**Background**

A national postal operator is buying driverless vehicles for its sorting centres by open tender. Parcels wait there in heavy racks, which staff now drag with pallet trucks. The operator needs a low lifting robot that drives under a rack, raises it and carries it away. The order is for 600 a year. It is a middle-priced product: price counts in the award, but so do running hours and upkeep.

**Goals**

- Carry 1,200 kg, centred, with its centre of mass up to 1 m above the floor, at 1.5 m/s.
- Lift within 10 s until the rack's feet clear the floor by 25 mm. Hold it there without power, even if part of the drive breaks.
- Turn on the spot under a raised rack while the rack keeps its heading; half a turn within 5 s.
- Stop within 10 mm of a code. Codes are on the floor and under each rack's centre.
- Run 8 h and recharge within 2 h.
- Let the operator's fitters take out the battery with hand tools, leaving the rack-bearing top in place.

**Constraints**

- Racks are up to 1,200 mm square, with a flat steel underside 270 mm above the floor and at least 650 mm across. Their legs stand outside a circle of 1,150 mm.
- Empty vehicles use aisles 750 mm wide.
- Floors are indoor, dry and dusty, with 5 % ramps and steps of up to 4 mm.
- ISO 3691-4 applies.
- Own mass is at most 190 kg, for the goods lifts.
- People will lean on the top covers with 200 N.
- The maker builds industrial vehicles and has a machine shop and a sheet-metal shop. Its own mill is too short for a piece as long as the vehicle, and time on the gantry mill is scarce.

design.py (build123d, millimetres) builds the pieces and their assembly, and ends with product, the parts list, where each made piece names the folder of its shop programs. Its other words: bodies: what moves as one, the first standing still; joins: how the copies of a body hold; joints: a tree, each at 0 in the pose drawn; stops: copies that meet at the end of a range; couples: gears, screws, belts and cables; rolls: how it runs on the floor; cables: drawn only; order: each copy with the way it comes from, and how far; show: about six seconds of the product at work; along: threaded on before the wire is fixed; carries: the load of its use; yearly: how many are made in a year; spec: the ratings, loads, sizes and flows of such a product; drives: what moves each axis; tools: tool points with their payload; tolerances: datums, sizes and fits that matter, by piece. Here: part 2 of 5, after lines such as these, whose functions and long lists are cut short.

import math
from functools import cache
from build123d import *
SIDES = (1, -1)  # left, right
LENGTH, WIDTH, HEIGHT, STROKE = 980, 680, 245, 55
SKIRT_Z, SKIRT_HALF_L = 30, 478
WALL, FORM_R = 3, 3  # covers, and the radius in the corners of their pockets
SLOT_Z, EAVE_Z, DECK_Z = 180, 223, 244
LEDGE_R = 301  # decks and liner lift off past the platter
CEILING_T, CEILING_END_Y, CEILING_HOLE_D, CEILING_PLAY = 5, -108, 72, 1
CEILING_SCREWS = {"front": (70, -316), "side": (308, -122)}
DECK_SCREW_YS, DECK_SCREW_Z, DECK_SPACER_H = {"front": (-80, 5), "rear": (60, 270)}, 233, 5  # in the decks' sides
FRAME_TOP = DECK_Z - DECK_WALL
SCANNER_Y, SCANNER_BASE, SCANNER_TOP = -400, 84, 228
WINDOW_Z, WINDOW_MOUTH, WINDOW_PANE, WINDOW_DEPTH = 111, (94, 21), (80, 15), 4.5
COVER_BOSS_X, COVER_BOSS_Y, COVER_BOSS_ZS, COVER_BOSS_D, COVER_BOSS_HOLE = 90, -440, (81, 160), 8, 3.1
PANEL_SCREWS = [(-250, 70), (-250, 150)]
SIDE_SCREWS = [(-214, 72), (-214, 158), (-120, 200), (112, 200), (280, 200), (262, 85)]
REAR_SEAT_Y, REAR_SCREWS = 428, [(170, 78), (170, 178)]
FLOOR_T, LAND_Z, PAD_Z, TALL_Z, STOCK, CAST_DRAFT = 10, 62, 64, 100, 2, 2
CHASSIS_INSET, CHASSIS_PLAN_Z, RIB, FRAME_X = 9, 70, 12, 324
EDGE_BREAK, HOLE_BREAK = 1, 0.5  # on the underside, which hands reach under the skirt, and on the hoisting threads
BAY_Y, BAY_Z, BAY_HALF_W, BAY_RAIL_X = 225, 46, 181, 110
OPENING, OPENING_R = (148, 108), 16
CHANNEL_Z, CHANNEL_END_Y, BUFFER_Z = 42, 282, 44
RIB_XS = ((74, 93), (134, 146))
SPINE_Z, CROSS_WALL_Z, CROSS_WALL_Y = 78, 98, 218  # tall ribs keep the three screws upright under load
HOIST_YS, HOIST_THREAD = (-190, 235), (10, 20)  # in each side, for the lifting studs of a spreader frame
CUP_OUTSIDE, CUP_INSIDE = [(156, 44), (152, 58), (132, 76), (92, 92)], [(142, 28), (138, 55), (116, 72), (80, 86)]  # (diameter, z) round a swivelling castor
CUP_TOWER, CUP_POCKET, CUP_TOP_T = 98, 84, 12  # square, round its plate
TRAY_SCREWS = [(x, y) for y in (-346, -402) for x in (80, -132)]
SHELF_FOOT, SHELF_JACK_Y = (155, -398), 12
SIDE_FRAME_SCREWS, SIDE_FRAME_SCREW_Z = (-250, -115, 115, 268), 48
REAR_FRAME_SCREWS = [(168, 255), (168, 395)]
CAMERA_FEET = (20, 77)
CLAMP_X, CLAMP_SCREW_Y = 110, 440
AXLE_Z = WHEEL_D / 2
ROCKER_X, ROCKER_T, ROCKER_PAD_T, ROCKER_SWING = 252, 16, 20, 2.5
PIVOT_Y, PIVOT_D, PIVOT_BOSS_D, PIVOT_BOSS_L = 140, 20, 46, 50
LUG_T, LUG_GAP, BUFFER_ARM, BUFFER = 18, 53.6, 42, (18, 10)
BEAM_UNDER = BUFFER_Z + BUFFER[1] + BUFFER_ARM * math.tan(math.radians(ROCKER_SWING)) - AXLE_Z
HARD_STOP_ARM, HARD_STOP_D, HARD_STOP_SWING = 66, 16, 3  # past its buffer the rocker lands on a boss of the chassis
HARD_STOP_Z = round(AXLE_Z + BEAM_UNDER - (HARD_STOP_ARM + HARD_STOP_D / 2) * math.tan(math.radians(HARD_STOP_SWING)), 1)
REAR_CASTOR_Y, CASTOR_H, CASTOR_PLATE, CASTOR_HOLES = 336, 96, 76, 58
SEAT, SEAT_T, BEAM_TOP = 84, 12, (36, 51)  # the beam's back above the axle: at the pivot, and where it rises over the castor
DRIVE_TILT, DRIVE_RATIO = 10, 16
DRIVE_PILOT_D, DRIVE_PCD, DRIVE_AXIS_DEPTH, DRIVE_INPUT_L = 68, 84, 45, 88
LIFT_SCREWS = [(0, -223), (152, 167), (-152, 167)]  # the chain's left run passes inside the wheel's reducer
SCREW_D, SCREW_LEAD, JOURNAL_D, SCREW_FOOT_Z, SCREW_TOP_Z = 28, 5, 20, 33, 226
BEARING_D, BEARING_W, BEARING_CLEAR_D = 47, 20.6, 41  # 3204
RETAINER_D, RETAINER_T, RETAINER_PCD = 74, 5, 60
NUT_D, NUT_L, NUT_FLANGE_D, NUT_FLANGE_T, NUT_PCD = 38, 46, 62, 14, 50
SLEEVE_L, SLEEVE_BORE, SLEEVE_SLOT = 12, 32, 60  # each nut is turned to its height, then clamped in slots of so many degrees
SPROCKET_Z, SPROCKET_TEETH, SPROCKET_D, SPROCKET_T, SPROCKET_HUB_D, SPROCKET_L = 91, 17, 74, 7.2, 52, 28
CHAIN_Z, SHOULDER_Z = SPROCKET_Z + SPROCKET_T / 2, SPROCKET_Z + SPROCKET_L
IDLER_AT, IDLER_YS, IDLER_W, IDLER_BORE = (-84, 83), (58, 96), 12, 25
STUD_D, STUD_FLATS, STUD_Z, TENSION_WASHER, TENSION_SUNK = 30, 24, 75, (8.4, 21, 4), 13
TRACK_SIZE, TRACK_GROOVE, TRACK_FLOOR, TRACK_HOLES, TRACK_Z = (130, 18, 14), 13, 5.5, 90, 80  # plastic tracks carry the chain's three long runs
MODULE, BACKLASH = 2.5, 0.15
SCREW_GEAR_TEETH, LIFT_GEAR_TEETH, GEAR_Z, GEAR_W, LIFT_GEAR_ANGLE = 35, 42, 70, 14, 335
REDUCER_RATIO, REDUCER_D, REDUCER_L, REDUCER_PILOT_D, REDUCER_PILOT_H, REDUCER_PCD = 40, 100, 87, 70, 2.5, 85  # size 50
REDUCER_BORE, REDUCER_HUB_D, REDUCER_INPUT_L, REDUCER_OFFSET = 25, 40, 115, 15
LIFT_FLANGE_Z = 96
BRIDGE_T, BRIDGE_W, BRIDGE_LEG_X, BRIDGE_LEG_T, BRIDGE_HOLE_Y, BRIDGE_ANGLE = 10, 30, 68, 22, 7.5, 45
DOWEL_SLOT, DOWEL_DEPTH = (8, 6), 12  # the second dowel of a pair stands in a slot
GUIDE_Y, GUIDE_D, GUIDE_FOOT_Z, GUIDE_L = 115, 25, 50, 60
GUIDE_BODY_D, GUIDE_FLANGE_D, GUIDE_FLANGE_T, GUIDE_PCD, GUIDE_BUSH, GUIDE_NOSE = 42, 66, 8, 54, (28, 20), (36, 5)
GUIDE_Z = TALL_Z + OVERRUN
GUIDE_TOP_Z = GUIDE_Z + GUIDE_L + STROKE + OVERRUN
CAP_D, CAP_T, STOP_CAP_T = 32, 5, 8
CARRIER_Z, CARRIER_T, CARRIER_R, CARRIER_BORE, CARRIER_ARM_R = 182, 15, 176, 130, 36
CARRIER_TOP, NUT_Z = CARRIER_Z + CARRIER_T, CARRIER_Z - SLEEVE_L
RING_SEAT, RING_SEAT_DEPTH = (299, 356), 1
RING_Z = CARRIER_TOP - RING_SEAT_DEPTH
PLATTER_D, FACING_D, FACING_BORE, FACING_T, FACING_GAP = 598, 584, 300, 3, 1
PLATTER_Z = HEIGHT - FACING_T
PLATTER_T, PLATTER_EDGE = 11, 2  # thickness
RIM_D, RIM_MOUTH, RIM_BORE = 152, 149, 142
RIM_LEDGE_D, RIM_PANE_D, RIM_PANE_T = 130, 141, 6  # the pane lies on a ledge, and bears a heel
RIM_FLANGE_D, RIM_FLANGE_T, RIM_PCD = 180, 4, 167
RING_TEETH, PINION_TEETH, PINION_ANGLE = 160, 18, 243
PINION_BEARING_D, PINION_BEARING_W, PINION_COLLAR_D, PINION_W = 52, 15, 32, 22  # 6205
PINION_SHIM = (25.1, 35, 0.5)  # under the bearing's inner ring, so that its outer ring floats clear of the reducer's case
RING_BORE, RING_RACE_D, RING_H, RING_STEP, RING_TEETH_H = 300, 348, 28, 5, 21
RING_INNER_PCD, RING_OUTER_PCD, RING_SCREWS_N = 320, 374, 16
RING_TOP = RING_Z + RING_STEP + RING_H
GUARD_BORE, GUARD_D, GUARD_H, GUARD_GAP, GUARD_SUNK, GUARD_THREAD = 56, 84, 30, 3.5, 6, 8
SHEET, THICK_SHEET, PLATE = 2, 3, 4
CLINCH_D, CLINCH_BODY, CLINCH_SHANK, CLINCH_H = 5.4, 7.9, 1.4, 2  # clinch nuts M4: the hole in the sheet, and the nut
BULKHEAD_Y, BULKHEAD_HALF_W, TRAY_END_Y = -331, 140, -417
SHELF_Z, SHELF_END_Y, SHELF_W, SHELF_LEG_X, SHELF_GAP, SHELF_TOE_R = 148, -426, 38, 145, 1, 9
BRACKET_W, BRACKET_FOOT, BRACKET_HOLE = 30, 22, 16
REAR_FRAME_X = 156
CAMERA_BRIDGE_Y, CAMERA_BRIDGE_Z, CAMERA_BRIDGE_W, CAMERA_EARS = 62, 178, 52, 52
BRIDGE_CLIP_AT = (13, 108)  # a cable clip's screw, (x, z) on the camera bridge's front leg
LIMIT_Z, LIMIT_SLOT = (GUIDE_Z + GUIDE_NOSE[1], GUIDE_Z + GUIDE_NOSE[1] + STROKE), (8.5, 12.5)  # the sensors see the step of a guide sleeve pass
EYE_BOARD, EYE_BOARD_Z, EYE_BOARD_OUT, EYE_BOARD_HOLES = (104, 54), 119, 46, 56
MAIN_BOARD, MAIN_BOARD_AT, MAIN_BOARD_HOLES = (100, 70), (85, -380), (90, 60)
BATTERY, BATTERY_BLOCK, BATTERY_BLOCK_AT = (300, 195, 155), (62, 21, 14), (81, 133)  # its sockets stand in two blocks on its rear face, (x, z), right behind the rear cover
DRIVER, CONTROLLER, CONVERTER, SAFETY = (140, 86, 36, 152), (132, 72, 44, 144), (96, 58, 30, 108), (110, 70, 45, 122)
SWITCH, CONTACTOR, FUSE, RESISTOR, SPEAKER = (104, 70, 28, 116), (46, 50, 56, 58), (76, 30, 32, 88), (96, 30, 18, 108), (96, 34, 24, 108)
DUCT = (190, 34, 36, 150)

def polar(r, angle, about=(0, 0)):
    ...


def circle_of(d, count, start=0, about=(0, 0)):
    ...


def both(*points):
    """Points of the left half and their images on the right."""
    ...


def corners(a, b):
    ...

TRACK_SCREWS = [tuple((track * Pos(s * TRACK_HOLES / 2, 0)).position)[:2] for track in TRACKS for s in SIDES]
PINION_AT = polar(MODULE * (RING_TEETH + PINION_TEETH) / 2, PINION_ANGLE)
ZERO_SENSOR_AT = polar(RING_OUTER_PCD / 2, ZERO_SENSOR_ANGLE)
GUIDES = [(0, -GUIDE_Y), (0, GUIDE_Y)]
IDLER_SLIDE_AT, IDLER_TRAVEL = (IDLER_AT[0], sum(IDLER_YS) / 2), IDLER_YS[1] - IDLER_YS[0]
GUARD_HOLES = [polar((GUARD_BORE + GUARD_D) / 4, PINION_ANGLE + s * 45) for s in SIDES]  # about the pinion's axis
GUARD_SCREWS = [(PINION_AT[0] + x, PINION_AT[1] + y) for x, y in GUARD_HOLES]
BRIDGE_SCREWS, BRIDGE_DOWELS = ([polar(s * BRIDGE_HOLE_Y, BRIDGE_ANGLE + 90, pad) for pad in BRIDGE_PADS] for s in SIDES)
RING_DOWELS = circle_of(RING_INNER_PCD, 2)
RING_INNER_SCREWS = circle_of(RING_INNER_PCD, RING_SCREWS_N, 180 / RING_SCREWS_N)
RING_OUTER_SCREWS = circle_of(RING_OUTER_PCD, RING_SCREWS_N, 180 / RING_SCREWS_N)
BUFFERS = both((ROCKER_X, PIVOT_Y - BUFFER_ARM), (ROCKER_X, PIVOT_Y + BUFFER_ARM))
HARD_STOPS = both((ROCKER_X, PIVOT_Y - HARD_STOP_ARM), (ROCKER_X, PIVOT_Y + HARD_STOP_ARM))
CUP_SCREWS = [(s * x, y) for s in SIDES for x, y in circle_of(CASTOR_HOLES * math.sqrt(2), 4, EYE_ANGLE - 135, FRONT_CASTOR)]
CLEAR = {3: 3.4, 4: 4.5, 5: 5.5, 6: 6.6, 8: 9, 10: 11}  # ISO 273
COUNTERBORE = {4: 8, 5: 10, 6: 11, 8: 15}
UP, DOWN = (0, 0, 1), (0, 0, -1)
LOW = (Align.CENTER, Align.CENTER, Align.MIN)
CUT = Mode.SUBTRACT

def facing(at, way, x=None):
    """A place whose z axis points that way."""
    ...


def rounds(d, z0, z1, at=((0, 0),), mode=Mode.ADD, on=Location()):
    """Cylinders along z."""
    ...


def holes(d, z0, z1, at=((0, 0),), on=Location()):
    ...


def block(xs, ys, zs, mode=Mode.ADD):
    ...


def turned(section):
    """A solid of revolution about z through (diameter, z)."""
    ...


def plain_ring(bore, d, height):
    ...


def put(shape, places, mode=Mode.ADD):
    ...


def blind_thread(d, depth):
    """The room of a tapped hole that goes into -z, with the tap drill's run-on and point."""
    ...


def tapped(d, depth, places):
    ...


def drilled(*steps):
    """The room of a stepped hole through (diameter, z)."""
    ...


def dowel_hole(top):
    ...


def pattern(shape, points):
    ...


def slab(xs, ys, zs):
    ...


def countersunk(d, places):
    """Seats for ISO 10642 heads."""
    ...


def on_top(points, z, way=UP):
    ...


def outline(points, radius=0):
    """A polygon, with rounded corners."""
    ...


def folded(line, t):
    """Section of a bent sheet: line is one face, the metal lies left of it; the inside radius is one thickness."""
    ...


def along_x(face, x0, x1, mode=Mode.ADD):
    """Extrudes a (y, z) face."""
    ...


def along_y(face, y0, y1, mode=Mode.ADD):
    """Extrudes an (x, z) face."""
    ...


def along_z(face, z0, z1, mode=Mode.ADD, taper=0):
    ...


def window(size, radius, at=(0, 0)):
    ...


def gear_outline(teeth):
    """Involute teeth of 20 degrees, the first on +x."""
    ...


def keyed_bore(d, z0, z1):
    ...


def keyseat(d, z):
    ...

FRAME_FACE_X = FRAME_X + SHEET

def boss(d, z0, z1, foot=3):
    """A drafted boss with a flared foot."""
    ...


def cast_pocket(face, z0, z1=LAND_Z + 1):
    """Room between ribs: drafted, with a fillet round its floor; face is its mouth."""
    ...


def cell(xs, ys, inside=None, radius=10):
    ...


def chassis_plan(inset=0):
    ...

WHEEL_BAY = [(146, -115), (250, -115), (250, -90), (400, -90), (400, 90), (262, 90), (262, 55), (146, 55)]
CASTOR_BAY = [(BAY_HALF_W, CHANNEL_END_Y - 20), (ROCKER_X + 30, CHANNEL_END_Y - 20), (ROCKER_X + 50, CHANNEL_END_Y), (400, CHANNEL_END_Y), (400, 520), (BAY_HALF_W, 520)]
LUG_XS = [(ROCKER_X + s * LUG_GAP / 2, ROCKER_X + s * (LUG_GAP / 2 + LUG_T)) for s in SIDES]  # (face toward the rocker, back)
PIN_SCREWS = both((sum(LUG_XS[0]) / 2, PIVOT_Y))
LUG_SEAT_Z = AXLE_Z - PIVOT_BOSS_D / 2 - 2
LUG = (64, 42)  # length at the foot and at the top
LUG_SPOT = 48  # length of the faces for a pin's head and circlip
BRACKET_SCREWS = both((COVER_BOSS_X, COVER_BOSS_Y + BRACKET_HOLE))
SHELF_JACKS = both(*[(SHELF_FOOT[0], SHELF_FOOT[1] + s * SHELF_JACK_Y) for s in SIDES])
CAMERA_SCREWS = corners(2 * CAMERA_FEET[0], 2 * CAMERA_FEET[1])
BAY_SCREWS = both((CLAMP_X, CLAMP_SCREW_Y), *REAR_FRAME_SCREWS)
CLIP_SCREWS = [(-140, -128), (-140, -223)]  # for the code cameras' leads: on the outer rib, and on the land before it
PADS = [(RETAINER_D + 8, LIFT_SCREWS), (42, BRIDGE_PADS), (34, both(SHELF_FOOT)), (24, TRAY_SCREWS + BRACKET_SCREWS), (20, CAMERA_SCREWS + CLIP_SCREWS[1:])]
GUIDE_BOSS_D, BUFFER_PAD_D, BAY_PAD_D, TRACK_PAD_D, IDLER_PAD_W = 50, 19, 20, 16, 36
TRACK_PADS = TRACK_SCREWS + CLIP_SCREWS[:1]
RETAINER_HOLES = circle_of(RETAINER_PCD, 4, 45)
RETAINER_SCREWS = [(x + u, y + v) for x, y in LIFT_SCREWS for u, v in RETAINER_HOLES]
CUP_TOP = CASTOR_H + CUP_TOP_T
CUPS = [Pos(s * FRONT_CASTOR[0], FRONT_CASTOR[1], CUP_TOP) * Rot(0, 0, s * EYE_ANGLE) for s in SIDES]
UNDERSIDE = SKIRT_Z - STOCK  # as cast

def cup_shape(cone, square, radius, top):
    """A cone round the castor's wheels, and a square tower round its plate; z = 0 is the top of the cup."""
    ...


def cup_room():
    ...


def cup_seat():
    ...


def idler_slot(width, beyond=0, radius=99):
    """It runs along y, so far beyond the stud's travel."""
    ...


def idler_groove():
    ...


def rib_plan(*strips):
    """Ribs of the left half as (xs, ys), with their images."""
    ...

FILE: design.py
def tall_ribs():
    """(plan, top): the spine, with two ribs lengthwise on each side and two across; the cross wall, from lug to lug."""
    (a, b), (c, e) = RIB_XS
    lug = (LUG_XS[1][1] + 2, LUG_XS[1][0] - 2)
    return [(rib_plan(((a + 3, b - 1), (-200, CROSS_WALL_Y)), ((c + 1, e - 2), (-172, 116)), ((0, e - 2), (-172, -158)), ((0, lug[1]), (102, 116)), (lug, (102, PIVOT_Y))), SPINE_Z),
            (rib_plan(((0, lug[1]), (CROSS_WALL_Y - RIB / 2, BAY_Y)), (lug, (PIVOT_Y, BAY_Y))), CROSS_WALL_Z)]


def chassis_outline(half_width):
    with BuildSketch() as edge:
        add(chassis_plan())
        Rectangle(2 * half_width, LENGTH, mode=Mode.INTERSECT)
        for s in SIDES:
            for bay in (WHEEL_BAY, CASTOR_BAY):
                add(outline([(s * x, y) for x, y in bay], 8), mode=CUT)
    return edge.face()


def chassis_casting():
    """The ribbed base as it leaves the sand, before its cup cores."""
    floor, inner, half = SKIRT_Z + FLOOR_T, chassis_plan(RIB), RIB / 2
    (a, b), (c, e) = RIB_XS
    rim, wall = FRAME_X - 19, CROSS_WALL_Y - half - 1
    front = [(-470, -338), (-324, -231), (-215, -173)]
    pockets = [cell((-a, a), ys, inner if ys[0] < -400 else None) for ys in (*front, (-157, -128), (128, 158), (176, wall))]
    for s in SIDES:
        pockets += [cell((s * b, s * c), ys, inner if ys[0] < -400 else None) for ys in (*front, (-157, -76), (-56, 56), (72, 101), (176, wall))]
        pockets += [cell((s * e, s * rim), (-258, -40)), cell((s * (e + 4), s * 204), (68, 101))]
    rooms = [cast_pocket(face, floor) for face in pockets]
    rooms += [cast_pocket(cell((s * (LUG_XS[1][0] + 1), s * rim), (30, CHANNEL_END_Y + 30)), CHANNEL_Z) for s in SIDES]  # the rockers' channels
    rooms += [cast_pocket(cell((-BAY_HALF_W - 18, BAY_HALF_W + 18), (BAY_Y + 1, LENGTH / 2 + 20)), BAY_Z - STOCK)]  # the battery's bay
    rooms += [cast_pocket(cell((s * half, s * (BAY_RAIL_X - 18)), (BAY_Y + 20, 412)), floor - 1, BAY_Z) for s in SIDES]
    bosses = [shape for d, places in PADS for shape in pattern(boss(d, floor, PAD_Z + STOCK), places)]
    bosses += pattern(boss(BAY_PAD_D, floor, BAY_Z + STOCK, 2), BAY_SCREWS) + pattern(boss(BUFFER_PAD_D, floor - 3, BUFFER_Z + STOCK, 0.5), BUFFERS)
    bosses += pattern(boss(HARD_STOP_D, floor - 3, HARD_STOP_Z + STOCK, 0.5), HARD_STOPS) + pattern(boss(TRACK_PAD_D, floor, TRACK_Z + STOCK), TRACK_PADS)
    bosses += pattern(drafted((12, 20, floor - 1), (10, 18, SPINE_Z)), [(x, wall) for x, y in TRACK_SCREWS[2:4]])  # webs from the rear track's pads to the cross wall
    slide = IDLER_TRAVEL + IDLER_PAD_W + 6
    bosses += pattern(drafted((IDLER_PAD_W + 2, slide + 2, floor - 1), (IDLER_PAD_W, slide, SPINE_Z)), [IDLER_SLIDE_AT])
    bosses += pattern(boss(30, floor, LAND_Z - 1), both(*[(rim + 2, y) for y in HOIST_YS]))
    bosses += pattern(drafted((16, LUG[0] - 8, floor), (15, LUG[0] - 10, LAND_Z - 1)), both((rim - 2, PIVOT_Y)))  # webs tie the outer lugs to the rim
    bosses += pattern(boss(GUIDE_BOSS_D, floor, TALL_Z + STOCK), GUIDES)
    bosses += [place * cup_shape([(CUP_OUTSIDE[0][0] + 6, floor - 1), *CUP_OUTSIDE], CUP_TOWER, 18, CUP_TOP + STOCK) for place in CUPS]
    bosses += pattern(drafted((RAIL_W, RAIL_Y[1] - RAIL_Y[0], floor), (RAIL_W - 1, RAIL_Y[1] - RAIL_Y[0] - 1, BAY_Z + STOCK)), both((BAY_RAIL_X, sum(RAIL_Y) / 2)))
    bosses += pattern(drafted((LUG_T + 2 * STOCK + 4, LUG[0], floor), (LUG_T + 2 * STOCK, LUG[1], TALL_Z + STOCK)), both(*[(sum(xs) / 2, PIVOT_Y) for xs in LUG_XS]))
    with BuildPart() as base:
        along_z(chassis_outline(FRAME_X + STOCK + 1), UNDERSIDE, LAND_Z, taper=CAST_DRAFT)
        add(rooms, mode=CUT)
        for face, top in tall_ribs():
            along_z(face, LAND_Z, top, taper=CAST_DRAFT)
        add(bosses)
        along_z(window(OPENING, OPENING_R), UNDERSIDE - 1, TALL_Z, CUT, -CAST_DRAFT)
    return base.part


def drafted(*levels):
    """A rib or lug through (width, length, z)."""
    return Solid.make_loft([Pos(0, 0, z) * window((w, l), 4).outer_wire() for w, l, z in levels], ruled=True)


RAIL_W, RAIL_Y = 20, (BAY_Y + 12, 416)
SHEET_SCREW_DEPTH, CUTTER_D = 12.5, 20
PAD_SCREWS = RETAINER_SCREWS + TRAY_SCREWS + CAMERA_SCREWS + BRACKET_SCREWS + both(SHELF_FOOT)
SUNK, WASHER_SEAT_D = 10, 17  # for screws that go in from below
FIXTURE_HOLES = both((230, -160), (113, -120), (40, -400), (177, 85), (50, 330))  # in the floor, clear of the ribs


def make_chassis():
    skim = lambda d, z, places: pattern(drilled((d + 1, z), (d + 1, z + STOCK + 1)), places)
    faced = [shape for d, places in PADS for shape in skim(d, PAD_Z, places)] + skim(BAY_PAD_D, BAY_Z, BAY_SCREWS) + skim(BUFFER_PAD_D, BUFFER_Z, BUFFERS)
    faced += skim(HARD_STOP_D, HARD_STOP_Z, HARD_STOPS) + skim(TRACK_PAD_D, TRACK_Z, TRACK_PADS)
    faced += [slab((-WIDTH, WIDTH), ys, zs) for ys, zs in (((-LENGTH, LENGTH), (0, SKIRT_Z)), ((-LENGTH, LENGTH), (CUP_TOP, HEIGHT)), ((LIFT_SCREWS[0][1], LENGTH), (TALL_Z, HEIGHT)))]
    for s in SIDES:
        faced += [slab((s * (BAY_RAIL_X - RAIL_W), s * (BAY_RAIL_X + RAIL_W)), (RAIL_Y[0] - 1, RAIL_Y[1] + 1), (BAY_Z, LAND_Z)),
                  slab((s * FRAME_X, s * WIDTH), (-LENGTH, LENGTH), (0, TALL_Z))]
        for near, back in LUG_XS:
            out = math.copysign(CUTTER_D / 2, back - near)
            faced += [Solid.extrude(Pos(s * x, PIVOT_Y, z) * Rot(0, 0, 90) * window((length, CUTTER_D), 99), (0, 0, TALL_Z))
                      for x, z, length in ((near - out, LUG_SEAT_Z, LUG[0] + CUTTER_D), (back + out, PAD_Z, LUG_SPOT))]
    under, seat = SKIRT_Z - 1, PAD_Z - BEARING_W
    prism = lambda face, z0, z1: Solid.extrude(Pos(0, 0, z0) * face, (0, 0, z1 - z0))
    bores = [place * room for place in CUPS for room in (cup_room(), prism(cup_seat(), -CUP_TOP_T - STOCK - 1, -CUP_TOP_T))]
    bores += [prism(idler_slot(TENSION_WASHER[1] + 1), under, SKIRT_Z + TENSION_SUNK), prism(idler_slot(CLEAR[8]), under, SPINE_Z), prism(idler_groove(), STUD_Z, SPINE_Z + 1)]
    bores += pattern(drilled((BEARING_CLEAR_D, under), (BEARING_CLEAR_D, seat), (BEARING_D, seat), (BEARING_D, PAD_Z - 0.6), (BEARING_D + 2, PAD_Z + 0.4)), LIFT_SCREWS)
    bores += pattern(drilled((WASHER_SEAT_D, under), (WASHER_SEAT_D, SKIRT_Z + SUNK), (CLEAR[8], SKIRT_Z + SUNK), (CLEAR[8], GUIDE_FOOT_Z), (GUIDE_D, GUIDE_FOOT_Z),
                             (GUIDE_D, TALL_Z - 0.6), (GUIDE_D + 2, TALL_Z + 0.4)), GUIDES)
    bores += [facing((s * (LUG_XS[1][1] - 1), PIVOT_Y, AXLE_Z), (s, 0, 0)) * drilled((PIVOT_D, 0), (PIVOT_D, LUG_GAP + 2 * LUG_T + 2)) for s in SIDES]
    bores += pattern(drilled((COUNTERBORE[8], under), (COUNTERBORE[8], SKIRT_Z + SUNK), (CLEAR[8], SKIRT_Z + SUNK), (CLEAR[8], PAD_Z + 1)), BRIDGE_SCREWS)
    bores += pattern(drilled((CLEAR[8], CASTOR_H - 1), (CLEAR[8], CUP_TOP + 1)), CUP_SCREWS)
    bores += pattern(drilled((6, under), (6, PAD_Z + 1)), BAY_SCREWS + BUFFERS) + pattern(dowel_hole(PAD_Z), BRIDGE_DOWELS)
    bores += pattern(drilled((CLEAR[8], under), (CLEAR[8], PAD_Z + 1)), FIXTURE_HOLES)
    bores += pattern(drilled((6, AXLE_Z), (6, TALL_Z + 1)), PIN_SCREWS)
    m5 = blind_thread(5, SHEET_SCREW_DEPTH)
    bores += pattern(Pos(0, 0, PAD_Z) * m5, PAD_SCREWS)
    bores += [Pos(x, y, z) * blind_thread(4, SHEET_SCREW_DEPTH) for z, places in ((TRACK_Z, TRACK_PADS), (PAD_Z, CLIP_SCREWS[1:])) for x, y in places]
    bores += [facing((s * FRAME_X, y, SIDE_FRAME_SCREW_Z), (s, 0, 0)) * m5 for s in SIDES for y in SIDE_FRAME_SCREWS]
    hoist = blind_thread(*HOIST_THREAD) + drilled((HOIST_THREAD[0] - 2, -HOLE_BREAK - 1), (HOIST_THREAD[0] + 2 * HOLE_BREAK, 0))
    bores += [facing((s * FRAME_X, y, SIDE_FRAME_SCREW_Z), (s, 0, 0)) * hoist for s in SIDES for y in HOIST_YS]
    with BuildPart() as chassis:
        add(chassis_casting())
        add(faced, mode=CUT)
        add(bores, mode=CUT)
        for size, wide in ((EDGE_BREAK, True), (HOLE_BREAK, False)):
            underside = chassis.faces().sort_by(Axis.Z)[0]
            chamfer([edge for rim in underside.wires() if (rim.length > math.pi * (CLEAR[8] + 1)) == wide for edge in rim.edges()], size)
    return chassis.part


DRIVE_SCREWS = circle_of(DRIVE_PCD, 6, 30 - DRIVE_TILT)  # (y, z) about the axle
SEAT_Z = CASTOR_H - AXLE_Z
SEAT_SCREWS = [(x, REAR_CASTOR_Y + y) for x, y in corners(CASTOR_HOLES, CASTOR_HOLES)]
ROCKER_RING_D, SEAT_SPOT_D, ROCKER_END_Y = DRIVE_PCD + 18, 16, REAR_CASTOR_Y + SEAT / 2 - 1.5
BUSH_D, BUSH_L, BUSH_FLANGE, BUSH_WALL = 23, 21.5, 30, 1.5


def both_ways(face, half, taper=1.5):
    """A (y, z) face drawn out to both sides of the parting."""
    for s in SIDES:
        extrude(Plane.YZ * face, half, dir=(s, 0, 0), taper=taper)


def rocker_casting():
    """Its origin is on the wheel's axle; it is parted in its middle plane."""
    seat_from, seat_to = REAR_CASTOR_Y - SEAT / 2, REAR_CASTOR_Y + SEAT / 2
    beam = [(20, BEAM_UNDER), (seat_from - 55, BEAM_UNDER), (seat_from - 5, SEAT_Z + 1), (seat_to - 4, SEAT_Z + 1), (seat_to - 4, SEAT_Z + SEAT_T + 6),
            (seat_from + 10, BEAM_TOP[1]), (seat_from - 20, BEAM_TOP[1]), (PIVOT_Y + 50, BEAM_TOP[0]), (20, BEAM_TOP[0])]
    with BuildPart() as rocker:
        both_ways(outline(beam, 6), ROCKER_T / 2)
        both_ways(window((SEAT, SEAT_T + 2 * STOCK + 1), 3, (REAR_CASTOR_Y, SEAT_Z + SEAT_T / 2)), SEAT / 2, 1)
        for d, y, half in ((ROCKER_RING_D, 0, ROCKER_PAD_T / 2), (PIVOT_BOSS_D, PIVOT_Y, PIVOT_BOSS_L / 2)):
            both_ways(Face(Wire.make_circle(d / 2, Plane.XY.shift_origin((y, 0, 0)))), half + STOCK)
        eye = turned([(0, -20), (DRIVE_PILOT_D - 5, -20), (DRIVE_PILOT_D - 7, 0), (DRIVE_PILOT_D - 5, 20), (0, 20)])
        put(eye, [Location(Plane.YZ)], CUT)
    return rocker.part


def make_rocker():
    across = Location(Plane.YZ)
    with BuildPart() as rocker:
        add(rocker_casting())
        for s in SIDES:
            holes(ROCKER_RING_D + 2, s * ROCKER_PAD_T / 2, s * 20, on=across)
            holes(PIVOT_BOSS_D + 2, s * PIVOT_BOSS_L / 2, s * 40, [(PIVOT_Y, 0)], across)
            put(turned([(0, 0), (BUSH_D + 1.2, 0), (BUSH_D - 1, -1.1), (0, -1.1)]), [facing((s * PIVOT_BOSS_L / 2, PIVOT_Y, 0), (s, 0, 0))], CUT)
        holes(DRIVE_PILOT_D, -20, 20, on=across)
        holes(CLEAR[8], -20, 20, DRIVE_SCREWS, across)
        holes(BUSH_D, -40, 40, [(PIVOT_Y, 0)], across)
        block((-SEAT, SEAT), (REAR_CASTOR_Y - SEAT / 2 - 1, REAR_CASTOR_Y + SEAT), (SEAT_Z - 10, SEAT_Z), CUT)
        block((-SEAT, SEAT), (ROCKER_END_Y, LENGTH), (SEAT_Z, AXLE_Z), CUT)
        holes(CLEAR[8], SEAT_Z, SEAT_Z + 20, SEAT_SCREWS)
        holes(SEAT_SPOT_D, SEAT_Z + SEAT_T, SEAT_Z + 20, SEAT_SCREWS)
    return rocker.part


# Turned pieces: sections as (diameter, z)
PIN_GRIP = LUG_GAP + 2 * LUG_T + 0.3
PIN_D, CLIP_GROOVE_D, CLIP_GROOVE_W = PIVOT_D - 0.03, 19, 1.3  # groove for DIN 471 20 x 1.2
PIN_FLAT, PIN_FLAT_W = 9, 8
PIN_OUTSIDE = [(PIN_D - 2, -PIN_GRIP - 5), (PIN_D, -PIN_GRIP - 4), (PIN_D, 0), (28, 0), (28, 3.5), (27, 4)]


def lathe_piece(outside, inside=None):
    return turned(outside + (inside[::-1] if inside else [(0, outside[-1][1]), (0, outside[0][1])]))


def tube(d, length, edge=0.5, z=0):
    """One wall of a turned ring, with both edges broken; a negative edge is a bore's."""
    return [(d - 2 * edge, z), (d, z + abs(edge)), (d, z + length - abs(edge)), (d - 2 * edge, z + length)]


def make_rocker_pin():
    with BuildPart() as pin:
        add(lathe_piece(PIN_OUTSIDE))
        add(turned([(CLIP_GROOVE_D, -PIN_GRIP), (30, -PIN_GRIP), (30, -PIN_GRIP - CLIP_GROOVE_W), (CLIP_GROOVE_D, -PIN_GRIP - CLIP_GROOVE_W)]), mode=CUT)
        block((PIN_FLAT, PIVOT_D), (-PIVOT_D, PIVOT_D), [(s * PIN_FLAT_W - LUG_T) / 2 for s in SIDES], CUT)
    return pin.part


# ================================================================ lift and platter
RETAINER = (tube(RETAINER_D, RETAINER_T), tube(BEARING_CLEAR_D, RETAINER_T, -0.5))


def make_bearing_retainer():
    with BuildPart() as ring:
        add(lathe_piece(*RETAINER))
        holes(CLEAR[5], 0, RETAINER_T, RETAINER_HOLES)
        countersunk(5, on_top(RETAINER_HOLES, RETAINER_T))
    return ring.part


HUB_D = 28  # bears on the inner ring of a 3204
SCREW_GEAR_HUB_D, HUB_RELIEF = 36, 1.5
SPACER = (tube(HUB_D, SPROCKET_Z - PAD_Z), tube(JOURNAL_D + 0.1, SPROCKET_Z - PAD_Z, -0.5))


def make_sprocket_spacer():
    return lathe_piece(*SPACER)


def gear_blank(teeth, bore, hub, under, above):
    """The hub stands so far under the teeth, from z = 0, and so far above them. The screw's gear has both, and a conical foot that clears the bearing's seal."""
    tip, top = MODULE * (teeth + 2), under + GEAR_W
    foot = [(HUB_D, 0), (hub, HUB_RELIEF)] if above else [(hub - 1, 0), (hub, 0.5)]
    collar = [(hub, top), (hub, top + above - 0.5), (hub - 1, top + above)] if above else []
    return [*foot, (hub, under), (tip, under), (tip, top), *collar], tube(bore, top + above, -0.5)


LIFT_HUB_L = LIFT_FLANGE_Z - REDUCER_PILOT_H - GEAR_Z
GEARS = {"screw": (SCREW_GEAR_TEETH, JOURNAL_D, SCREW_GEAR_HUB_D, GEAR_Z - PAD_Z, SPROCKET_Z - GEAR_Z - GEAR_W), "lift": (LIFT_GEAR_TEETH, REDUCER_BORE, REDUCER_HUB_D, LIFT_HUB_L - GEAR_W, 0)}


def cut_teeth(teeth, z0, z1):
    with BuildSketch() as gaps:
        Circle(MODULE * teeth)
        add(gear_outline(teeth), mode=CUT)
    along_z(gaps.face(), z0, z1, CUT)


def gear(teeth, bore, hub, under, above):
    with BuildPart() as wheel:
        add(lathe_piece(*gear_blank(teeth, bore, hub, under, above)))
        cut_teeth(teeth, under, under + GEAR_W)
        keyed_bore(bore, 0, under + GEAR_W + above)
    return wheel.part


def make_screw_gear():
    return gear(*GEARS["screw"])


def make_lift_gear():
    return gear(*GEARS["lift"])


# Both shafts have their origin on the reducer's flange, and end just inside its hollow shaft, so that the end cap clamps them.
HOLLOW_END = -REDUCER_L - REDUCER_PILOT_H
SHAFT_END, SHAFT_D, SHAFT_THREAD = HOLLOW_END + 0.5, REDUCER_BORE - 0.02, (6, 14)
SHAFT_FOOT = [(SHAFT_D - 2, SHAFT_END), (SHAFT_D, SHAFT_END + 1)]
SHAFT_KEYS = {"lift": -8, "pinion": -34}
PINION_BEARING_Z = REDUCER_PILOT_H + PINION_SHIM[2]
GEAR_SHAFT_NECK, PINION_NECK, PINION_Z = REDUCER_PILOT_H + LIFT_HUB_L, PINION_BEARING_Z + PINION_BEARING_W, RING_Z + RING_STEP - CARRIER_Z
GEAR_SHAFT = [*SHAFT_FOOT, (SHAFT_D, GEAR_SHAFT_NECK), (CAP_D, GEAR_SHAFT_NECK), (CAP_D, GEAR_SHAFT_NECK + 3.5), (CAP_D - 1, GEAR_SHAFT_NECK + 4)]
PINION_TIP_D = MODULE * (PINION_TEETH + 2)
PINION_BLANK = [*SHAFT_FOOT, (SHAFT_D, REDUCER_PILOT_H), (REDUCER_BORE, REDUCER_PILOT_H + 0.5), (REDUCER_BORE, PINION_NECK), (PINION_COLLAR_D, PINION_NECK), (PINION_COLLAR_D, PINION_Z),
                (PINION_TIP_D, PINION_Z), (PINION_TIP_D, PINION_Z + PINION_W)]


def keyed_shaft(section, key_z):
    add(lathe_piece(section))
    keyseat(REDUCER_BORE, key_z)
    tapped(*SHAFT_THREAD, [facing((0, 0, SHAFT_END), DOWN)])


def make_lift_gear_shaft():
    with BuildPart() as shaft:
        keyed_shaft(GEAR_SHAFT, SHAFT_KEYS["lift"])
    return shaft.part


def make_platter_pinion():
    """A bearing in the carrier, right under the teeth, takes their side load."""
    with BuildPart() as pinion:
        keyed_shaft(PINION_BLANK, SHAFT_KEYS["pinion"])
        cut_teeth(PINION_TEETH, PINION_Z, PINION_Z + PINION_W)
    return pinion.part


def shaft_cap(thickness, d):
    with BuildPart() as cap:
        add(lathe_piece(tube(CAP_D, thickness)))
        holes(CLEAR[d], 0, thickness)
        countersunk(d, [Pos(0, 0, thickness)])
    return cap.part


def make_end_cap():
    return shaft_cap(CAP_T, 6)


def make_stop_cap():
    """Two of these stop the lift at its peak of 24 kN."""
    return shaft_cap(STOP_CAP_T, 8)


def guard_outline():
    """A crescent round the pinion; its horns end short of the ring's teeth."""
    with BuildSketch() as edge:
        Circle(GUARD_D / 2)
        Circle(GUARD_BORE / 2, mode=CUT)
        with Locations((-PINION_AT[0], -PINION_AT[1])):
            Circle(MODULE * (RING_TEETH + 2) / 2 + GUARD_GAP, mode=CUT)
        fillet(edge.vertices(), 3)
    return edge.face()


def make_pinion_guard():
    with BuildPart() as guard:
        along_z(guard_outline(), 0, GUARD_H)
        holes(CLEAR[4], 0, GUARD_H, GUARD_HOLES)
        holes(COUNTERBORE[4], GUARD_H - GUARD_SUNK, GUARD_H, GUARD_HOLES)
    return guard.part


NUT_SLEEVE = (tube(NUT_FLANGE_D, SLEEVE_L), tube(SLEEVE_BORE, SLEEVE_L, -0.5))
NUT_HOLES, SLEEVE_HOLES = circle_of(NUT_PCD, 6), circle_of(NUT_PCD, 6, 30)


def make_nut_sleeve():
    """Three of its six spare threads always lie under the carrier's slots."""
    with BuildPart() as sleeve:
        add(lathe_piece(*NUT_SLEEVE))
        holes(6, 0, SLEEVE_L, NUT_HOLES + SLEEVE_HOLES)
    return sleeve.part


GUIDE_BODY_L = CARRIER_TOP - GUIDE_Z
GUIDE_SLEEVE = ([(GUIDE_NOSE[0] - 1, 0), (GUIDE_NOSE[0], 0.5), GUIDE_NOSE, (GUIDE_BODY_D - 1.05, GUIDE_NOSE[1]), (GUIDE_BODY_D - 0.05, GUIDE_NOSE[1] + 0.5),
                 (GUIDE_BODY_D - 0.05, GUIDE_BODY_L), (GUIDE_FLANGE_D, GUIDE_BODY_L), (GUIDE_FLANGE_D, GUIDE_BODY_L + GUIDE_FLANGE_T - 0.5), (GUIDE_FLANGE_D - 1, GUIDE_BODY_L + GUIDE_FLANGE_T)],
                [(GUIDE_BUSH[0] + 1, 0), (GUIDE_BUSH[0], 0.5), (GUIDE_BUSH[0], GUIDE_L), (CAP_D + 2, GUIDE_L), (CAP_D + 2, GUIDE_BODY_L + GUIDE_FLANGE_T - 0.5),
                 (CAP_D + 3, GUIDE_BODY_L + GUIDE_FLANGE_T)])
GUIDE_HOLES = circle_of(GUIDE_PCD, 4, 45)


def make_guide_sleeve():
    with BuildPart() as sleeve:
        add(lathe_piece(*GUIDE_SLEEVE))
        holes(CLEAR[6], GUIDE_BODY_L, GUIDE_BODY_L + GUIDE_FLANGE_T, GUIDE_HOLES)
    return sleeve.part


POST_L = GUIDE_TOP_Z - GUIDE_FOOT_Z
POST_OUTSIDE, POST_THREAD = tube(GUIDE_D, POST_L, 1), (8, 18)  # ground shaft, h6


def make_guide_post():
    with BuildPart() as post:
        add(lathe_piece(POST_OUTSIDE))
        tapped(*POST_THREAD, [facing((0, 0, 0), DOWN), Pos(0, 0, POST_L)])
    return post.part


IDLER_Z = CHAIN_Z - IDLER_W / 2
STUD_SHOULDER = IDLER_Z - STUD_Z
STUD_GROOVE_Z, STUD_GROOVE_D = STUD_SHOULDER + IDLER_W + 0.1, 23.9  # for DIN 471 25 x 1.2
STUD_L, STUD_FLATS_H, STUD_THREAD = STUD_GROOVE_Z + CLIP_GROOVE_W + 2, 8, (8, 17)
STUD_OUTSIDE = [(STUD_D - 1, 0), (STUD_D, 0.5), (STUD_D, STUD_SHOULDER), (IDLER_BORE - 0.04, STUD_SHOULDER), (IDLER_BORE - 0.04, STUD_L - 0.5), (IDLER_BORE - 1, STUD_L)]

def make_idler_stud():
    with BuildPart() as stud:
        add(lathe_piece(STUD_OUTSIDE))
        put(plain_ring(STUD_GROOVE_D, STUD_D, CLIP_GROOVE_W), [Pos(0, 0, STUD_GROOVE_Z)], CUT)
        tapped(*STUD_THREAD, [facing((0, 0, 0), DOWN)])
        for s in SIDES:
            block((s * STUD_FLATS / 2, s * STUD_D), (-STUD_D, STUD_D), (0, STUD_FLATS_H), CUT)
    return stud.part


TRACK_SUNK, TRACK_LEAD = 0.3, (8, 1.5)  # the screws' heads lie under the floor; the groove opens out at both ends


def make_chain_track():
    (length, width, height), (run, flare) = TRACK_SIZE, TRACK_LEAD
    wall = [(-length / 2, TRACK_GROOVE / 2 + flare), (run - length / 2, TRACK_GROOVE / 2), (length / 2 - run, TRACK_GROOVE / 2), (length / 2, TRACK_GROOVE / 2 + flare)]
    with BuildPart() as track:
        Box(length, width, height, align=LOW)
        along_z(outline(wall + [(x, -y) for x, y in wall[::-1]]), TRACK_FLOOR, height, CUT)
        holes(CLEAR[4], 0, TRACK_FLOOR, both((TRACK_HOLES / 2, 0)))
        countersunk(4, on_top(both((TRACK_HOLES / 2, 0)), TRACK_FLOOR - TRACK_SUNK))
    return track.part


REDUCER_HOLES, REGISTER_DEPTH = circle_of(REDUCER_PCD, 4, 45), REDUCER_PILOT_H + 0.5
BRIDGE_H, BRIDGE_THREAD, BRIDGE_EAR_D = LIFT_FLANGE_Z - PAD_Z, 18, 25
BRIDGE_HOLES = circle_of(REDUCER_PCD, 4)


def bridge_outline():
    with BuildSketch() as edge:
        RectangleRounded(2 * BRIDGE_LEG_X + BRIDGE_LEG_T, BRIDGE_W, 5)
        Circle(REDUCER_D / 2 - 3)
        SlotCenterToCenter(REDUCER_PCD, BRIDGE_EAR_D, rotation=90)
        fillet([v for v in edge.vertices() if abs(math.hypot(v.X, v.Y) - REDUCER_D / 2 + 3) < 0.01], 12)
    return edge.face()


def bridge_slot():
    return window(DOWEL_SLOT, 99, (-BRIDGE_LEG_X, -BRIDGE_HOLE_Y))


def make_lift_motor_bridge():
    span = BRIDGE_LEG_X - BRIDGE_LEG_T / 2
    with BuildPart() as bridge:
        along_z(bridge_outline(), 0, BRIDGE_H)
        block((-span, span), (-REDUCER_D, REDUCER_D), (0, BRIDGE_H - BRIDGE_T), CUT)
        holes(REDUCER_HUB_D + 6, 0, BRIDGE_H)
        holes(REDUCER_PILOT_D, BRIDGE_H - REGISTER_DEPTH, BRIDGE_H)
        holes(CLEAR[8], 0, BRIDGE_H, BRIDGE_HOLES)
        countersunk(8, on_top(BRIDGE_HOLES, BRIDGE_H - BRIDGE_T, DOWN))
        tapped(8, BRIDGE_THREAD, on_top(both((BRIDGE_LEG_X, BRIDGE_HOLE_Y)), 0, DOWN))
        holes(6, 0, BRIDGE_H, [(BRIDGE_LEG_X, -BRIDGE_HOLE_Y)])
        along_z(bridge_slot(), 0, DOWEL_DEPTH, CUT)
    return bridge.part


def carrier_outline():
    with BuildSketch() as edge:
        Circle(CARRIER_R)
        for at, r in [*((p, CARRIER_ARM_R) for p in LIFT_SCREWS), (PINION_AT, REDUCER_D / 2 + 4), (ZERO_SENSOR_AT, 13)]:
            angle = math.degrees(math.atan2(at[1], at[0]))
            with BuildLine():
                start, end = polar(r, angle - 75, at), polar(r, angle + 75, at)
                ThreePointArc(start, polar(r, angle, at), end)
                Polyline(end, polar(2.6 * r, angle + 165, end), polar(2.6 * r, angle - 165, start), start)
            make_face()
        turn = lambda v: [e.tangent_at(e.param_at_point(v)) for e in edge.edges() if e.distance_to(v) < 1e-4]
        fillet([v for v in edge.vertices() if abs((ways := turn(v))[0].dot(ways[1])) < 0.999], 6)
    return edge.face()


def carrier_windows():
    circles = [Pos(x, y) * Face(Wire.make_circle(d / 2)) for d, places in ((CARRIER_BORE, [(0, 0)]), (SLEEVE_BORE, LIFT_SCREWS)) for x, y in places]
    return circles + [window((50, 130), 24, (s * 108, 0)) for s in SIDES]


def sleeve_slots(width):
    """Three round each screw."""
    with BuildSketch() as slots:
        for at in LIFT_SCREWS:
            for angle in SLOT_ANGLES:
                SlotArc(Edge.make_three_point_arc(*[polar(NUT_PCD / 2, angle + k * SLEEVE_SLOT / 2, at) for k in (-1, 0, 1)]), width)
    return slots.faces()


PINION_HOLES = circle_of(REDUCER_PCD, 4, 45, PINION_AT)
SLOT_ANGLES = (90, 210, 330)
# Grease goes in at the carrier's edge, with the decks off and the platter raised: between the slots into the cup over each nut, and up through the seat into the slewing ring.
NIPPLE_ANGLES, RING_GREASE_ANGLE, GREASE_WAY_D, NIPPLE_DEPTH = (270, 30, 150), -360 / RING_SCREWS_N, 3, 7.5
RING_GREASE_AT = polar(RING_INNER_PCD / 2, RING_GREASE_ANGLE)
GREASE_WAYS = [*[(facing((*polar(CARRIER_ARM_R, angle, at), CARRIER_T / 2), (*polar(1, angle), 0)), CARRIER_ARM_R - SLEEVE_BORE / 2 + 2) for at, angle in zip(LIFT_SCREWS, NIPPLE_ANGLES)],
               (facing((*polar(CARRIER_R, RING_GREASE_ANGLE), CARRIER_T / 2), (*polar(1, RING_GREASE_ANGLE), 0)), CARRIER_R - RING_INNER_PCD / 2)]  # mouth, depth
COVER_D, COVER_SUNK = SLEEVE_BORE + 3, 4
COVER_L = PLATTER_Z - PLATTER_T - 1 - CARRIER_TOP + COVER_SUNK
SLEEVE_SCREWS = [polar(NUT_PCD / 2, angle, at) for at in LIFT_SCREWS for angle in SLOT_ANGLES]
GUIDE_SCREWS = [(x + u, y + v) for x, y in GUIDES for u, v in GUIDE_HOLES]
HEAD_SUNK = {6: 7.5, 8: 8.5}
CARRIER_BORES = [(GUIDE_BODY_D, GUIDES), (PINION_BEARING_D, [PINION_AT])]


def make_carrier():
    with BuildPart() as plate:
        along_z(carrier_outline(), 0, CARRIER_T)
        for face in carrier_windows():
            along_z(face, 0, CARRIER_T, CUT)
        for d, places in (*CARRIER_BORES, (8, RING_INNER_SCREWS + [ZERO_SENSOR_AT]), (6, GUIDE_SCREWS), (CLEAR[8], PINION_HOLES)):
            holes(d, 0, CARRIER_T, places)
        put(plain_ring(*RING_SEAT, RING_SEAT_DEPTH), [Pos(0, 0, CARRIER_T - RING_SEAT_DEPTH)], CUT)
        holes(COUNTERBORE[8], CARRIER_T - HEAD_SUNK[8], CARRIER_T, PINION_HOLES)
        holes(REDUCER_PILOT_D, 0, REGISTER_DEPTH, [PINION_AT])
        for width, floor in ((CLEAR[6], 0), (COUNTERBORE[6], CARRIER_T - HEAD_SUNK[6])):
            extrude([Pos(0, 0, floor) * slot for slot in sleeve_slots(width)], CARRIER_T - floor, dir=UP, mode=CUT)
        add(pattern(dowel_hole(CARRIER_T - RING_SEAT_DEPTH), RING_DOWELS), mode=CUT)
        tapped(4, GUARD_THREAD, on_top(GUARD_SCREWS, CARRIER_T))
        holes(COVER_D + 0.1, CARRIER_T - COVER_SUNK, CARRIER_T, LIFT_SCREWS)
        holes(GREASE_WAY_D + 2, CARRIER_T / 2 - GREASE_WAY_D, CARRIER_T, [RING_GREASE_AT])
        for mouth, depth in GREASE_WAYS:
            tapped(6, NIPPLE_DEPTH, [mouth])
            holes(GREASE_WAY_D, -depth, 0, on=mouth)
    return plate.part


def make_screw_cover():
    """It ends just under the platter, and keeps grease in and grit out."""
    with BuildPart() as cover:
        rounds(COVER_D, 0, COVER_L)
        holes(SLEEVE_BORE, 0, COVER_L)
    return cover.part


PLATTER_SEAT = PLATTER_Z - RING_TOP
PLATTER_PILOT_D, PLATTER_PILOT_H, PLATTER_SEAT_D, PLATTER_HOLLOW_D = RING_RACE_D + 1.8, 2, 396, 330
PLATTER_SUNK = 8.5
RIM_HOLES, RIM_THREAD = circle_of(RIM_PCD, 4, 45), 6


def make_platter():
    """Its top face is z = 0."""
    with BuildPart() as platter:
        add(turned([(RIM_D, 0), (PLATTER_D - 2 * PLATTER_EDGE, 0), (PLATTER_D, -PLATTER_EDGE), (PLATTER_D, -PLATTER_T), (PLATTER_SEAT_D, -PLATTER_T),
                    (PLATTER_SEAT_D, -PLATTER_SEAT), (PLATTER_PILOT_D, -PLATTER_SEAT), (PLATTER_PILOT_D, -PLATTER_SEAT - PLATTER_PILOT_H),
                    (PLATTER_HOLLOW_D, -PLATTER_SEAT - PLATTER_PILOT_H), (PLATTER_HOLLOW_D, -PLATTER_T), (RIM_D, -PLATTER_T)]))
        holes(CLEAR[8], -PLATTER_SEAT, 0, RING_OUTER_SCREWS)
        holes(COUNTERBORE[8], -PLATTER_SUNK, 0, RING_OUTER_SCREWS)
        tapped(3, RIM_THREAD, on_top(RIM_HOLES, -PLATTER_T, DOWN))
    return platter.part


def facing_outline():
    with BuildSketch() as quarter:
        Circle(FACING_D / 2)
        Circle(FACING_BORE / 2, mode=CUT)
        with Locations((FACING_GAP / 2, FACING_GAP / 2)):
            Rectangle(FACING_D, FACING_D, align=Align.MIN, mode=Mode.INTERSECT)
    return quarter.face()


def make_platter_facing():
    with BuildPart() as rubber:
        along_z(facing_outline(), 0, FACING_T)
    return rubber.part


RIM_PANE_Z = -10
RIM_FOOT = -PLATTER_T - RIM_FLANGE_T
RIM = ([(RIM_FLANGE_D - 1, RIM_FOOT), (RIM_FLANGE_D, RIM_FOOT + 0.5), (RIM_FLANGE_D, -PLATTER_T), (RIM_D - 0.2, -PLATTER_T), (RIM_D - 0.2, -0.4), (RIM_D - 1, 0)],
       [(RIM_LEDGE_D + 1, RIM_FOOT), (RIM_LEDGE_D, RIM_FOOT + 0.5), (RIM_LEDGE_D, RIM_PANE_Z), (RIM_BORE, RIM_PANE_Z), (RIM_BORE, -3), (RIM_MOUTH, 0)])


def make_centre_rim():
    with BuildPart() as rim:
        add(lathe_piece(*RIM))
        holes(CLEAR[3], RIM_FOOT, -PLATTER_T, RIM_HOLES)
    return rim.part


def make_centre_window():
    with BuildPart() as pane:
        rounds(RIM_PANE_D, 0, RIM_PANE_T)
    return pane.part


# ================================================================ sheet metal
def ears(unit, at, upright=False):
    """The two holes of a boxed unit."""
    return [(at[0] + s * unit[3] / 2 * (not upright), at[1] + s * unit[3] / 2 * upright) for s in SIDES]


# What hangs on the side frames, as (y, z)
SAFETY_AT, SWITCH_AT, DUCT_AT = (-160, 115), (-160, 115), (-4, 196)
CONTACTOR_AT, FUSE_AT, CONVERTER_AT = (238, 185), (150, 172), (205, 168)
SIDE_UNITS = {1: [(SAFETY, SAFETY_AT), (CONTACTOR, CONTACTOR_AT), (FUSE, FUSE_AT), (DUCT, DUCT_AT)], -1: [(SWITCH, SWITCH_AT), (CONVERTER, CONVERTER_AT), (DUCT, DUCT_AT)]}
SIDE_FRAME_YS, SIDE_FRAME_FOOT, SIDE_FRAME_TAB, WHEEL_ARCH_D = (-263, 292), 34, (26, 28), 172
PIN_WINDOW, PIN_WINDOW_AT = (98, 70), (PIVOT_Y + 25, 97)
DECK_SPACERS = [(y, DECK_SCREW_Z) for ys in DECK_SCREW_YS.values() for y in ys]


TAB_BEND_Z, TAB_YS = EAVE_Z - 2 * SHEET, [CEILING_SCREWS["side"][1] + s * SIDE_FRAME_TAB[0] / 2 for s in SIDES]


def side_frame_web():
    """(y, z): the flat part of a side frame."""
    (front, rear), step, shoulder = SIDE_FRAME_YS, CEILING_END_Y + 4, TAB_BEND_Z - 3
    with BuildSketch() as web:
        add(outline([(front, SIDE_FRAME_FOOT), (rear, SIDE_FRAME_FOOT), (rear, FRAME_TOP), (step, FRAME_TOP), (step, shoulder), (-146, shoulder), (-200, 170), (front, 170)], 3))
        SlotOverall(WHEEL_ARCH_D + 2 * AXLE_Z, WHEEL_ARCH_D, rotation=90, mode=CUT)  # the wheel comes out here
        add(window(PIN_WINDOW, 10, PIN_WINDOW_AT), mode=CUT)  # for the rocker's pin, and the vents' air
    return web.face()


def side_frame(side):
    """The decks rest on its upper edge, the slot's ceiling on its tab."""
    bend, across = TAB_BEND_Z, Location(Plane.YZ)
    with BuildPart() as frame:
        along_x(side_frame_web(), FRAME_X, FRAME_FACE_X)
        along_y(folded([(FRAME_FACE_X, bend - 6), (FRAME_FACE_X, EAVE_Z), (FRAME_FACE_X - SIDE_FRAME_TAB[1], EAVE_Z)], SHEET), *TAB_YS)
        for d, ys in ((5, SIDE_FRAME_SCREWS), (HOIST_THREAD[0], HOIST_YS)):
            holes(CLEAR[d], FRAME_X, FRAME_FACE_X, [(y, SIDE_FRAME_SCREW_Z) for y in ys], across)
        holes(CLINCH_D, FRAME_X, FRAME_FACE_X, SIDE_SCREWS + PANEL_SCREWS + DECK_SPACERS + [p for unit, at in SIDE_UNITS[side] for p in ears(unit, at)], across)
        holes(CLINCH_D, bend, EAVE_Z, [CEILING_SCREWS["side"]])
        if side < 0:
            mirror(about=Plane.YZ, mode=Mode.REPLACE)
    return frame.part


def make_left_side_frame():
    return side_frame(1)


def make_right_side_frame():
    return side_frame(-1)


DRIVER_AT, RESISTOR_AT, SPEAKER_AT = (322, 172), (315, 70), (315, 107)
REAR_UNITS = {1: [(DRIVER, DRIVER_AT), (RESISTOR, RESISTOR_AT)], -1: [(DRIVER, DRIVER_AT), (RESISTOR, RESISTOR_AT), (SPEAKER, SPEAKER_AT)]}
REAR_WALL_TOP, REAR_PROP_YS = 198, (295, 335)
TIE_D, TIE_HOLES = 6, [(248, 190), (327, 224)]  # the looms that cross over the battery are tied here


def rear_frame(side):
    """It guides the battery, carries a driver with its resistor, and props the rear deck."""
    x, t = REAR_FRAME_X, SHEET
    start, end = BAY_Y + 15, REAR_SEAT_Y - 2 * t - 2
    with BuildPart() as frame:
        along_y(folded([(x + 24, BAY_Z + t), (x + t, BAY_Z + t), (x + t, REAR_WALL_TOP)], t), start, end - 8)
        along_y(folded([(x + t, REAR_WALL_TOP - 8), (x + t, FRAME_TOP), (x - 30, FRAME_TOP)], t), *REAR_PROP_YS)
        along_z(folded([(x, end - 10), (x, REAR_SEAT_Y), (x + 24, REAR_SEAT_Y)][::-1], t), BAY_Z + 12, REAR_WALL_TOP)
        across = Location(Plane.YZ)
        holes(CLINCH_D, x, x + t, [p for unit, at in REAR_UNITS[side] for p in ears(unit, at)], across)
        holes(TIE_D, x, x + t, TIE_HOLES, across)
        holes(CLEAR[6], BAY_Z, BAY_Z + t, REAR_FRAME_SCREWS)
        holes(CLINCH_D, -REAR_SEAT_Y, t - REAR_SEAT_Y, REAR_SCREWS, Location(Plane.XZ))
        if side < 0:
            mirror(about=Plane.YZ, mode=Mode.REPLACE)
    return frame.part


def make_left_rear_frame():
    return rear_frame(1)


def make_right_rear_frame():
    return rear_frame(-1)


CONTROLLER_AT = (-56, -379)
MAIN_BOARD_POSTS = [(MAIN_BOARD_AT[0] + x, MAIN_BOARD_AT[1] + y) for x, y in corners(*MAIN_BOARD_HOLES)]
STANDOFF_D = 4.2
TRAY_TOP = PAD_Z + SHEET


def make_front_frame():
    top, t, narrow = EAVE_Z - WALL, SHEET, 95
    with BuildPart() as frame:
        along_x(folded([(TRAY_END_Y, PAD_Z), (BULKHEAD_Y, PAD_Z), (BULKHEAD_Y, top - t), (-LEDGE_R - 1, top - t)], t), -BULKHEAD_HALF_W, BULKHEAD_HALF_W)
        for s in SIDES:
            along_y(outline([(s * narrow, 168), (s * WIDTH, 168), (s * WIDTH, HEIGHT + 20), (s * narrow, HEIGHT + 20)], 6), BULKHEAD_Y - 5, 0, CUT)
        along_y(window((70, 30), 12, (80, 96)), BULKHEAD_Y - 5, BULKHEAD_Y, CUT)  # cable way
        holes(CLEAR[5], PAD_Z, TRAY_TOP, TRAY_SCREWS)
        holes(CLINCH_D, PAD_Z, TRAY_TOP, ears(CONTROLLER, CONTROLLER_AT))
        holes(STANDOFF_D, PAD_Z, TRAY_TOP, MAIN_BOARD_POSTS)
        holes(CLINCH_D, top - t, top, both(CEILING_SCREWS["front"]))
    return frame.part


SCANNER_THREADS = both((28, -6), (28, 14))
SCANNER_HOLES = [(x, SCANNER_Y + y) for x, y in SCANNER_THREADS]
DEPTH_CAMERA_HOLES = both((22.5, WINDOW_Z))
SHELF_FOOT_Z = PAD_Z + SHELF_GAP


def make_sensor_shelf():
    """It stands free of the covers on four levelling screws, and a screw between each pair pulls it down on them."""
    t, half, toe, middle = PLATE, 55, SHELF_FOOT[0] + 8, SHELF_FOOT[1]
    hat = [(SHELF_LEG_X - t, SHELF_Z - t), (SHELF_LEG_X - t, SHELF_FOOT_Z), (toe, SHELF_FOOT_Z)]
    with BuildPart() as shelf:
        along_y(folded([(-x, z) for x, z in hat[::-1]] + hat, t), middle - SHELF_W / 2, middle + SHELF_W / 2)
        along_x(folded([(middle, SHELF_Z), (SHELF_END_Y, SHELF_Z), (SHELF_END_Y, WINDOW_Z - 12)], t), -half, half)
        holes(CLEAR[4], -SHELF_END_Y - t, -SHELF_END_Y, DEPTH_CAMERA_HOLES, Location(Plane.XZ))
        holes(CLEAR[4], SHELF_Z - t, SHELF_Z, SCANNER_HOLES)
        fillet([edge for edge in shelf.edges().filter_by(Axis.Z) if abs(edge.center().X) > toe - 1], SHELF_TOE_R)
        holes(CLEAR[5], SHELF_FOOT_Z, SHELF_FOOT_Z + t, both(SHELF_FOOT))
        holes(5, SHELF_FOOT_Z, SHELF_FOOT_Z + t, SHELF_JACKS)
    return shelf.part


def make_cover_bracket():
    heights = [z - PAD_Z for z in COVER_BOSS_ZS]
    with BuildPart() as bracket:
        along_x(folded([(0, heights[1] + 8), (0, 0), (BRACKET_FOOT, 0)], PLATE), -BRACKET_W / 2, BRACKET_W / 2)
        holes(CLEAR[6], 0, PLATE, [(0, BRACKET_HOLE)])
        holes(CLEAR[4], -PLATE, 0, [(0, z) for z in heights], Location(Plane.XZ))
    return bracket.part


def make_eye_bracket():
    """Its origin is on the castor's axis, on top of the cup; the board looks along -y."""
    half, rise = CASTOR_HOLES / 2, EYE_BOARD_Z - CUP_TOP
    with BuildPart() as bracket:
        along_x(folded([(-EYE_BOARD_OUT, rise + 12), (-EYE_BOARD_OUT, 0), (10 - half, 0)], SHEET), -half - 10, half + 10)
        holes(CLEAR[8], 0, SHEET, both((half, -half)))
        holes(STANDOFF_D, EYE_BOARD_OUT - SHEET, EYE_BOARD_OUT, both((EYE_BOARD_HOLES / 2, rise)), Location(Plane.XZ))
    return bracket.part


def make_camera_bridge():
    y, t, foot = CAMERA_BRIDGE_Y, SHEET, CAMERA_FEET[1] + 8
    with BuildPart() as bridge:
        along_x(folded([(-foot, PAD_Z), (-y, PAD_Z), (-y, CAMERA_BRIDGE_Z - t), (y, CAMERA_BRIDGE_Z - t), (y, PAD_Z), (foot, PAD_Z)], t), -CAMERA_BRIDGE_W / 2, CAMERA_BRIDGE_W / 2)
        holes(CLEAR[5], PAD_Z, PAD_Z + t, CAMERA_SCREWS)
        holes(CLINCH_D, CAMERA_BRIDGE_Z - t, CAMERA_BRIDGE_Z, circle_of(CAMERA_EARS, 4, 45))
        holes(CLINCH_D, y, y + t, [BRIDGE_CLIP_AT], Location(Plane.XZ))
        for z in LIMIT_Z:
            along_y(Pos(0, z) * Rot(0, 0, 90) * window(LIMIT_SLOT[::-1], 99), y, y + t, CUT)
    return bridge.part


BATTERY_END_Y = BAY_Y + 2 + BATTERY[1]
CLAMP_HOLE_Z = 24


def make_battery_clamp():
    reach = CLAMP_SCREW_Y - BATTERY_END_Y
    with BuildPart() as clamp:
        along_x(folded([(0, CLAMP_HOLE_Z + 12), (0, 0), (reach + 10, 0)], THICK_SHEET), -15, 15)
        holes(CLEAR[6], 0, THICK_SHEET, [(0, reach)])
        holes(CLEAR[6], -THICK_SHEET, 0, [(0, CLAMP_HOLE_Z)], Location(Plane.XZ))
    return clamp.part
